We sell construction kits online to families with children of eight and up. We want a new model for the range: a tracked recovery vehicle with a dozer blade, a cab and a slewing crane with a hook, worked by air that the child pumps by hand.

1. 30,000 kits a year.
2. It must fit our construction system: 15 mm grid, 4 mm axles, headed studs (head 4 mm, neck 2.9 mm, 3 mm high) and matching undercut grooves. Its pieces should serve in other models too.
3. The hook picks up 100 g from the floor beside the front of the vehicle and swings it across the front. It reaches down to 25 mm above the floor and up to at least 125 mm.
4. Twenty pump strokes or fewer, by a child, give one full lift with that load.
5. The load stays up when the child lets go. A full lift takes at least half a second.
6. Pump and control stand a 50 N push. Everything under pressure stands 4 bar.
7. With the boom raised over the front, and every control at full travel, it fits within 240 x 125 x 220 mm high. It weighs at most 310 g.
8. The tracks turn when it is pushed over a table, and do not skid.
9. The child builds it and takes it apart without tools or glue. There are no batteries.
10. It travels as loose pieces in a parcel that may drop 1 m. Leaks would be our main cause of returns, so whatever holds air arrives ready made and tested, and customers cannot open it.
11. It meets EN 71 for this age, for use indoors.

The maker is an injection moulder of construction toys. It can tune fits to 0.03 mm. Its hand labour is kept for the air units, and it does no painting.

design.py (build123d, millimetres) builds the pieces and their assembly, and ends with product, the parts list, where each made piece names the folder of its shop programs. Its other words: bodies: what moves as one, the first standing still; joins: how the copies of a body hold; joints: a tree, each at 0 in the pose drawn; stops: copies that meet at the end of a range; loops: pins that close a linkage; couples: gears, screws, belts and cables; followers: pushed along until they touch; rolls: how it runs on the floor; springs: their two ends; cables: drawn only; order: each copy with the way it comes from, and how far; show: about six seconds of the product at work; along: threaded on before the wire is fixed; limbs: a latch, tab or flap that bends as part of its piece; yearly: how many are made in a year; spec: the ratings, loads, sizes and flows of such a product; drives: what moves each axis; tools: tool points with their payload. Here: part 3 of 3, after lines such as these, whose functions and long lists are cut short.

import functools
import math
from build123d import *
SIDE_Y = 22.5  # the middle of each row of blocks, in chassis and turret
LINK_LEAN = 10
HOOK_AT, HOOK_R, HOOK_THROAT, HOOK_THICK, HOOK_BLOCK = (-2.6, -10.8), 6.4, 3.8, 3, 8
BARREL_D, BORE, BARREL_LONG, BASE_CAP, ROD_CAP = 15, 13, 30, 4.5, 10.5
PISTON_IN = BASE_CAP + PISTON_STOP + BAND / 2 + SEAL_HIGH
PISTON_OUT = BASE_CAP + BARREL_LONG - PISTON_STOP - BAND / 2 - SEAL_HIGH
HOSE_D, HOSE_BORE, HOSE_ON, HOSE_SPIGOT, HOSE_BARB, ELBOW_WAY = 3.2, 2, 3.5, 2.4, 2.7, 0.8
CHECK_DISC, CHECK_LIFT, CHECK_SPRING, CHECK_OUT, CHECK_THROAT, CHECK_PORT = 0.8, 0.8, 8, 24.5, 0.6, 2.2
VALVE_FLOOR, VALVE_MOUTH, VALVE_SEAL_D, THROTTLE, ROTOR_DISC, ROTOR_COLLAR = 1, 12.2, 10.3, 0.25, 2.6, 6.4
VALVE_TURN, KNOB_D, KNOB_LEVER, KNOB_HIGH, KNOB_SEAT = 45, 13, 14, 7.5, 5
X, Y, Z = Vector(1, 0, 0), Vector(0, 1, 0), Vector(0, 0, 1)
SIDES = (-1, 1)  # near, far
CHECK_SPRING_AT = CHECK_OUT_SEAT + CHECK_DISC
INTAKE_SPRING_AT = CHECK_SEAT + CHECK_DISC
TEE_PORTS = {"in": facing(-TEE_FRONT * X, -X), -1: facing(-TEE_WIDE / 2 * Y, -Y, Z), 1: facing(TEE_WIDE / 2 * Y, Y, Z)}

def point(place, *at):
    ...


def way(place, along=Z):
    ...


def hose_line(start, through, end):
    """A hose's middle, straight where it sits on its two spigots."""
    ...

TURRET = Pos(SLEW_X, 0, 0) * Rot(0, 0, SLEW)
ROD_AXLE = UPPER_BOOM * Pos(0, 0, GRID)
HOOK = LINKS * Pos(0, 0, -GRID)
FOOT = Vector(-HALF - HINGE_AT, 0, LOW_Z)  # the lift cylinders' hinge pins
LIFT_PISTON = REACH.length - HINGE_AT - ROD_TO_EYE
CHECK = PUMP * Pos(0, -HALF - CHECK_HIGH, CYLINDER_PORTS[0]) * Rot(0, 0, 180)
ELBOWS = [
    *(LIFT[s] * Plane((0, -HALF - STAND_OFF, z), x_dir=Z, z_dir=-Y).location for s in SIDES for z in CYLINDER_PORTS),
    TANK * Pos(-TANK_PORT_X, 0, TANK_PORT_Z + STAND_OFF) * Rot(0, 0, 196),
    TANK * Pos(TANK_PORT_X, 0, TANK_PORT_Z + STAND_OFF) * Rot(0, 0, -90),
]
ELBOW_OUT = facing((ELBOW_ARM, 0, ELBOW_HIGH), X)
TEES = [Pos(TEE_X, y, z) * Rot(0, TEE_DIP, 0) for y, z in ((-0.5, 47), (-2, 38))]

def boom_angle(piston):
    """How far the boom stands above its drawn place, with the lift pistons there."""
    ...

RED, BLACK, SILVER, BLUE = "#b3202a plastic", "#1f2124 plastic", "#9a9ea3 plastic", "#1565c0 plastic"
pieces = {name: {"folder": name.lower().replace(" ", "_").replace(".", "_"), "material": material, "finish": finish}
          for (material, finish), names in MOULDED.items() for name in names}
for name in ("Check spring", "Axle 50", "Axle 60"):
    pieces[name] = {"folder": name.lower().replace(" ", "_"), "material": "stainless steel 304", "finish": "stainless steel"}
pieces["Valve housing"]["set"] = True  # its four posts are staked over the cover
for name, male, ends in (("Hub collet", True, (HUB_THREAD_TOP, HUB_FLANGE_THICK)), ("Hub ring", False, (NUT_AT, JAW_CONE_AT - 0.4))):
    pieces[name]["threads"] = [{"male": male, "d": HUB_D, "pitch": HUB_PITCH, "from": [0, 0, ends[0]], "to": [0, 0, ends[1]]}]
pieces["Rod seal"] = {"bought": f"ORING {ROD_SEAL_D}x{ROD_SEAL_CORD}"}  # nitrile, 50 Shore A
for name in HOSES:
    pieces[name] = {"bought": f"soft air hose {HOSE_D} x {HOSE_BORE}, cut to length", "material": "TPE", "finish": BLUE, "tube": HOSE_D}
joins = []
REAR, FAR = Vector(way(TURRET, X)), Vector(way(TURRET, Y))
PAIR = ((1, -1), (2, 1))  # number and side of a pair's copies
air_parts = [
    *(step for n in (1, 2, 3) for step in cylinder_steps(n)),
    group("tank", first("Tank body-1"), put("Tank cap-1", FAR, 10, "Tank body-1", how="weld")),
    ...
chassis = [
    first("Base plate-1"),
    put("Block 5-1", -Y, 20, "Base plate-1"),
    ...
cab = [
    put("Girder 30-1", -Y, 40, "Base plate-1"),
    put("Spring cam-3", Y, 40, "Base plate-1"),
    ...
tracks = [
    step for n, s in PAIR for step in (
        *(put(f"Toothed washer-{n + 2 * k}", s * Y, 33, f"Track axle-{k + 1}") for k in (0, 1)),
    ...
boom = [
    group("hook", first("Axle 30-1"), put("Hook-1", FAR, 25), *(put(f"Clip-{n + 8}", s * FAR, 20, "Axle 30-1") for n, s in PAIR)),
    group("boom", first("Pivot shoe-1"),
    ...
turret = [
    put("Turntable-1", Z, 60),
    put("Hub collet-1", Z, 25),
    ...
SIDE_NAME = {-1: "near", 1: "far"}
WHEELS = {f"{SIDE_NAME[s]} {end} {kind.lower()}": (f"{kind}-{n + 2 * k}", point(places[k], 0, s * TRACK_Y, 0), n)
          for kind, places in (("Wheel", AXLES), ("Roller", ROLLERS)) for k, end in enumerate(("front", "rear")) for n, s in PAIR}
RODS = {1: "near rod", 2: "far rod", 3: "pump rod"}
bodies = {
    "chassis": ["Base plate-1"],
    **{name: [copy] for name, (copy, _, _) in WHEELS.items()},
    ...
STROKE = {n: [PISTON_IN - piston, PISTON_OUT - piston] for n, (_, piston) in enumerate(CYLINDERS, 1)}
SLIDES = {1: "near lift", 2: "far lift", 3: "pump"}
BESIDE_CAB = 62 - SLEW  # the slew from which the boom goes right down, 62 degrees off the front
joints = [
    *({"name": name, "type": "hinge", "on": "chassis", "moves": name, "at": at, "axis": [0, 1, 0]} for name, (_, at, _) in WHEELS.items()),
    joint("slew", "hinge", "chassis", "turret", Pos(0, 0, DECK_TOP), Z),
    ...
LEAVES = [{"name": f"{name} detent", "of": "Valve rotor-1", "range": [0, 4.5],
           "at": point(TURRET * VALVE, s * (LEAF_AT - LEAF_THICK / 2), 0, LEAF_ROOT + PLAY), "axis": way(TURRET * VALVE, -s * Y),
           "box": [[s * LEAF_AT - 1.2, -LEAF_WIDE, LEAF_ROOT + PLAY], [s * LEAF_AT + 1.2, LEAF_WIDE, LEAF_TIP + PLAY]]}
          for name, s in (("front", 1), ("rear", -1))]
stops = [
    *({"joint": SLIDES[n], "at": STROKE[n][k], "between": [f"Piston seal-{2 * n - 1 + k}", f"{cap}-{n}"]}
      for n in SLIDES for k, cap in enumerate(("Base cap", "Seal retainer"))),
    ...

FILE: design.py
# Supply: there is nothing electric. The hand pump gives 2.7 ml a stroke through the check valve into the tank of 29 ml:
# ten strokes make 0.7 bar, fifteen 1 bar, which lifts 100 g all the way, and 25 make 1.5 bar; a hand's 50 N stays under 4 bar.
# The tank feeds port P of the hand valve. Port A reaches both cylinder bases through tee 1, and port B both rod ends through tee 2.
# Used air leaves by port R. The throttles in P and R set the speed: a whole lift of 100 g takes 0.7 s at 1.5 bar and 1.1 s at 1 bar, and ends at
# 14 mm/s; lowering takes 0.7 s. The valve clicks into its centre, where it shuts P, A and B, and is the only stop. No hose crosses the slew.
# The four hoses that bend with the cylinders: tee, side, elbow, and the way through the turret and round the cylinder.
# Both base hoses loop round outside the ends of the rod axle, clear of its whole stroke
LOOPS = [
    (0, -1, 0, [(60.7, -12.3, 45.9), (49.3, -16.8, 38.5), (40.1, -8.6, 35.3), (29.5, -2.6, 40.3), (13.3, -6.2, 43.2), (-4.1, -7.6, 44.4), (-26.9, -6.7, 54.4),
                (-39.9, -14.7, 62.1), (-49.9, -19.6, 70.6), (-54, -20.5, 76.4), (-49.5, -33.4, 97.3), (-35.2, -37.1, 102.4), (-29.3, -40, 99.1)]),
    (1, -1, 1, [(61.9, -14.8, 40.4), (58.2, -18.9, 45.9), (51, -17.2, 51), (42.1, -11, 50.7), (26.3, -12.2, 47.5), (10.8, -13, 49.1), (-4, -11.5, 44.4),
                (-26.9, -12.1, 47.6), (-42.8, -14.7, 58.4), (-52.7, -15.9, 74), (-63.7, -21.5, 87.7), (-54, -35.8, 100)]),
    (0, 1, 2, [(59.9, 12, 46.8), (53, 15.6, 46.3), (43.7, 13, 46), (30.8, 6.4, 46.5), (12.7, 9.5, 45.4), (-4.1, 8.9, 44.9), (-26.9, 8.7, 51.1),
               (-39.9, 12.3, 63.9), (-49.9, 14.1, 78.1), (-56.3, 20.8, 91.4), (-51.5, 32.7, 98.2), (-37.6, 36.8, 95), (-30.8, 35.2, 78.4)]),
    (1, 1, 3, [(59.3, 11.4, 37.5), (48.2, 14.7, 36.5), (40.1, 11.7, 38.9), (29.3, 9, 41.4), (14.5, 8.8, 41.7), (-4.1, 9.7, 41.5), (-26.9, 14, 47.6),
               (-42.4, 17.9, 58.8), (-54.9, 18.9, 72), (-65, 21.7, 87.9), (-58.8, 34.1, 99.6)]),
]
LOOP_FREE = 11  # to either side of the cylinders' hinges, where the hoses flex


def loop_hose(tee, side, elbow, through):
    start, end, cylinder = TEES[tee] * TEE_PORTS[side], ELBOWS[elbow] * ELBOW_OUT, f"{SIDE_NAME[side]} cylinder"
    run = hose_line(start, through, end)
    count = round(run.length / HOSE_ON)
    held = [p for p in (run @ (k / count) for k in range(1, count)) if abs(p.X - FOOT.X) > LOOP_FREE or abs(p.Y) > SIDE_Y]
    return {"d": HOSE_D, "finish": BLUE, "through": [
        ["turret", point(TURRET * start), way(TURRET * start)],
        *(["turret" if p.X > FOOT.X else cylinder, point(TURRET, *p)] for p in held),
        [cylinder, point(TURRET * end), way(TURRET * end, -Z)]]}


def lift_to(piston):
    """The lift pistons there, with the hook hanging plumb."""
    return {"near lift": piston - LIFT_PISTON, "links": -boom_angle(piston) - LINK_LEAN}


BAR_RATED, BAR_PEAK, BAR_MOST, HAND = 0.7, 1.5, 4, 50
SEAL_DRAG, SEAL_DRAG_A_BAR = 2, 1.3  # newtons, from greased seals of 50 Shore A; an estimate


def thrust(bar):
    """What one cylinder pushes with, after its seals' friction."""
    return round(bar * (0.1 * math.pi * BORE**2 / 4 - SEAL_DRAG_A_BAR) - SEAL_DRAG, 1)


product = {
    "name": "Pneumatic recovery crawler",
    "yearly": 30000,
    "pieces": pieces,
    "bodies": bodies,
    "joints": joints,
    "stops": stops,
    "loops": [{"between": [RODS[n], "boom"], "at": point(TURRET * ROD_AXLE, 0, s * SIDE_Y, 0), "axis": list(FAR)} for n, s in PAIR],
    "couples": [{"follows": name, "drive": f"{name.split()[0]} rear wheel", "between": [copy, f"Wheel-{n + 2}"], "belt": f"Track-{n}"}
                for name, (copy, _, n) in WHEELS.items() if not name.endswith("rear wheel")],
    "springs": [{"copy": f"Check spring-{n}", "from": [disc, point(TURRET * CHECK, 0, 0, z)], "to": ["turret", point(TURRET * CHECK, 0, 0, z + CHECK_SPRING)]}
                for n, disc, z in ((1, "delivery disc", CHECK_SPRING_AT), (2, "intake disc", INTAKE_SPRING_AT))],
    "limbs": LEAVES,
    "followers": [{"joint": leaf["name"], "between": [leaf["name"], "Valve housing-1"], "toward": -1} for leaf in LEAVES],
    "rolls": {"along": [-1, 0, 0], "wheels": [[name, copy] for name, (copy, _, _) in WHEELS.items() if name.endswith("wheel")]},
    "cables": [loop_hose(*loop) for loop in LOOPS],
    # One valve works both cylinders together.
    "drives": [{"joint": SLIDES[n], "by": [f"Barrel-{n}", f"Piston rod-{n}"], "rated": thrust(BAR_RATED), "peak": thrust(BAR_PEAK), "speed": 27} for n, s in PAIR],
    #   slew off the front    0 to 45   to 62   to 150   to 180
    #   load in grams             100     100       60       50
    #   it tips from              179     120       84       69
    # It tips about the wheels' outer rims or the rear axle: past 80 degrees, 100 g at full reach can tip it.
    "tools": [{"on": "Hook-1", "at": point(TURRET * HOOK, HOOK_AT[0], 0, HOOK_AT[1] - HOOK_THROAT), "payload_kg": 0.1}],
    "order": [*air_parts, *boom, *chassis, *cab, *tracks, *turret],
    "joins": joins,
    "show": [
        {"move": {"roll": 100}, "seconds": 0.9},
        *({"move": {"pump": end}, "seconds": 0.25} for _ in range(2) for end in STROKE[3][::-1]),
        {"move": {"slew": BESIDE_CAB, "pump": 0}, "seconds": 0.8},
        {"move": {"valve": VALVE_TURN}, "seconds": 0.2},
        {"move": lift_to(PISTON_IN + 0.5), "seconds": 0.6},
        {"move": {"valve": -VALVE_TURN}, "seconds": 0.3},
        {"move": lift_to(PISTON_OUT - 0.5), "seconds": 0.9},
        {"move": {"slew": 0, "valve": 0}, "seconds": 0.8},
        {"move": {"valve": VALVE_TURN}, "seconds": 0.2},
        {"move": {"near lift": 0, "links": 0}, "seconds": 0.4},
        {"move": {"roll": 0, "valve": 0}, "seconds": 0.9},
    ],
    "spec": {
        "grams": 283,
        "flows": [{"of": "air", "bar": BAR_PEAK, "in": point(TURRET * CHECK, 0, 0, CHECK_OUT + HOSE_ON + 0.3), "out": point(TURRET * tee * TEE_PORTS[1], 0, 0, HOSE_ON - 0.5),
                   "open": {"valve": s * VALVE_TURN}, "shut": {"valve": 0}, "bore": THROTTLE} for tee, s in zip(TEES, SIDES)],
        "loads": [*({"in": copy, "bar": BAR_MOST} for copy in ("Tank body-1", "Barrel-1")), *({"joint": name, "newtons": HAND} for name in ("valve", "pump"))],
    },
}
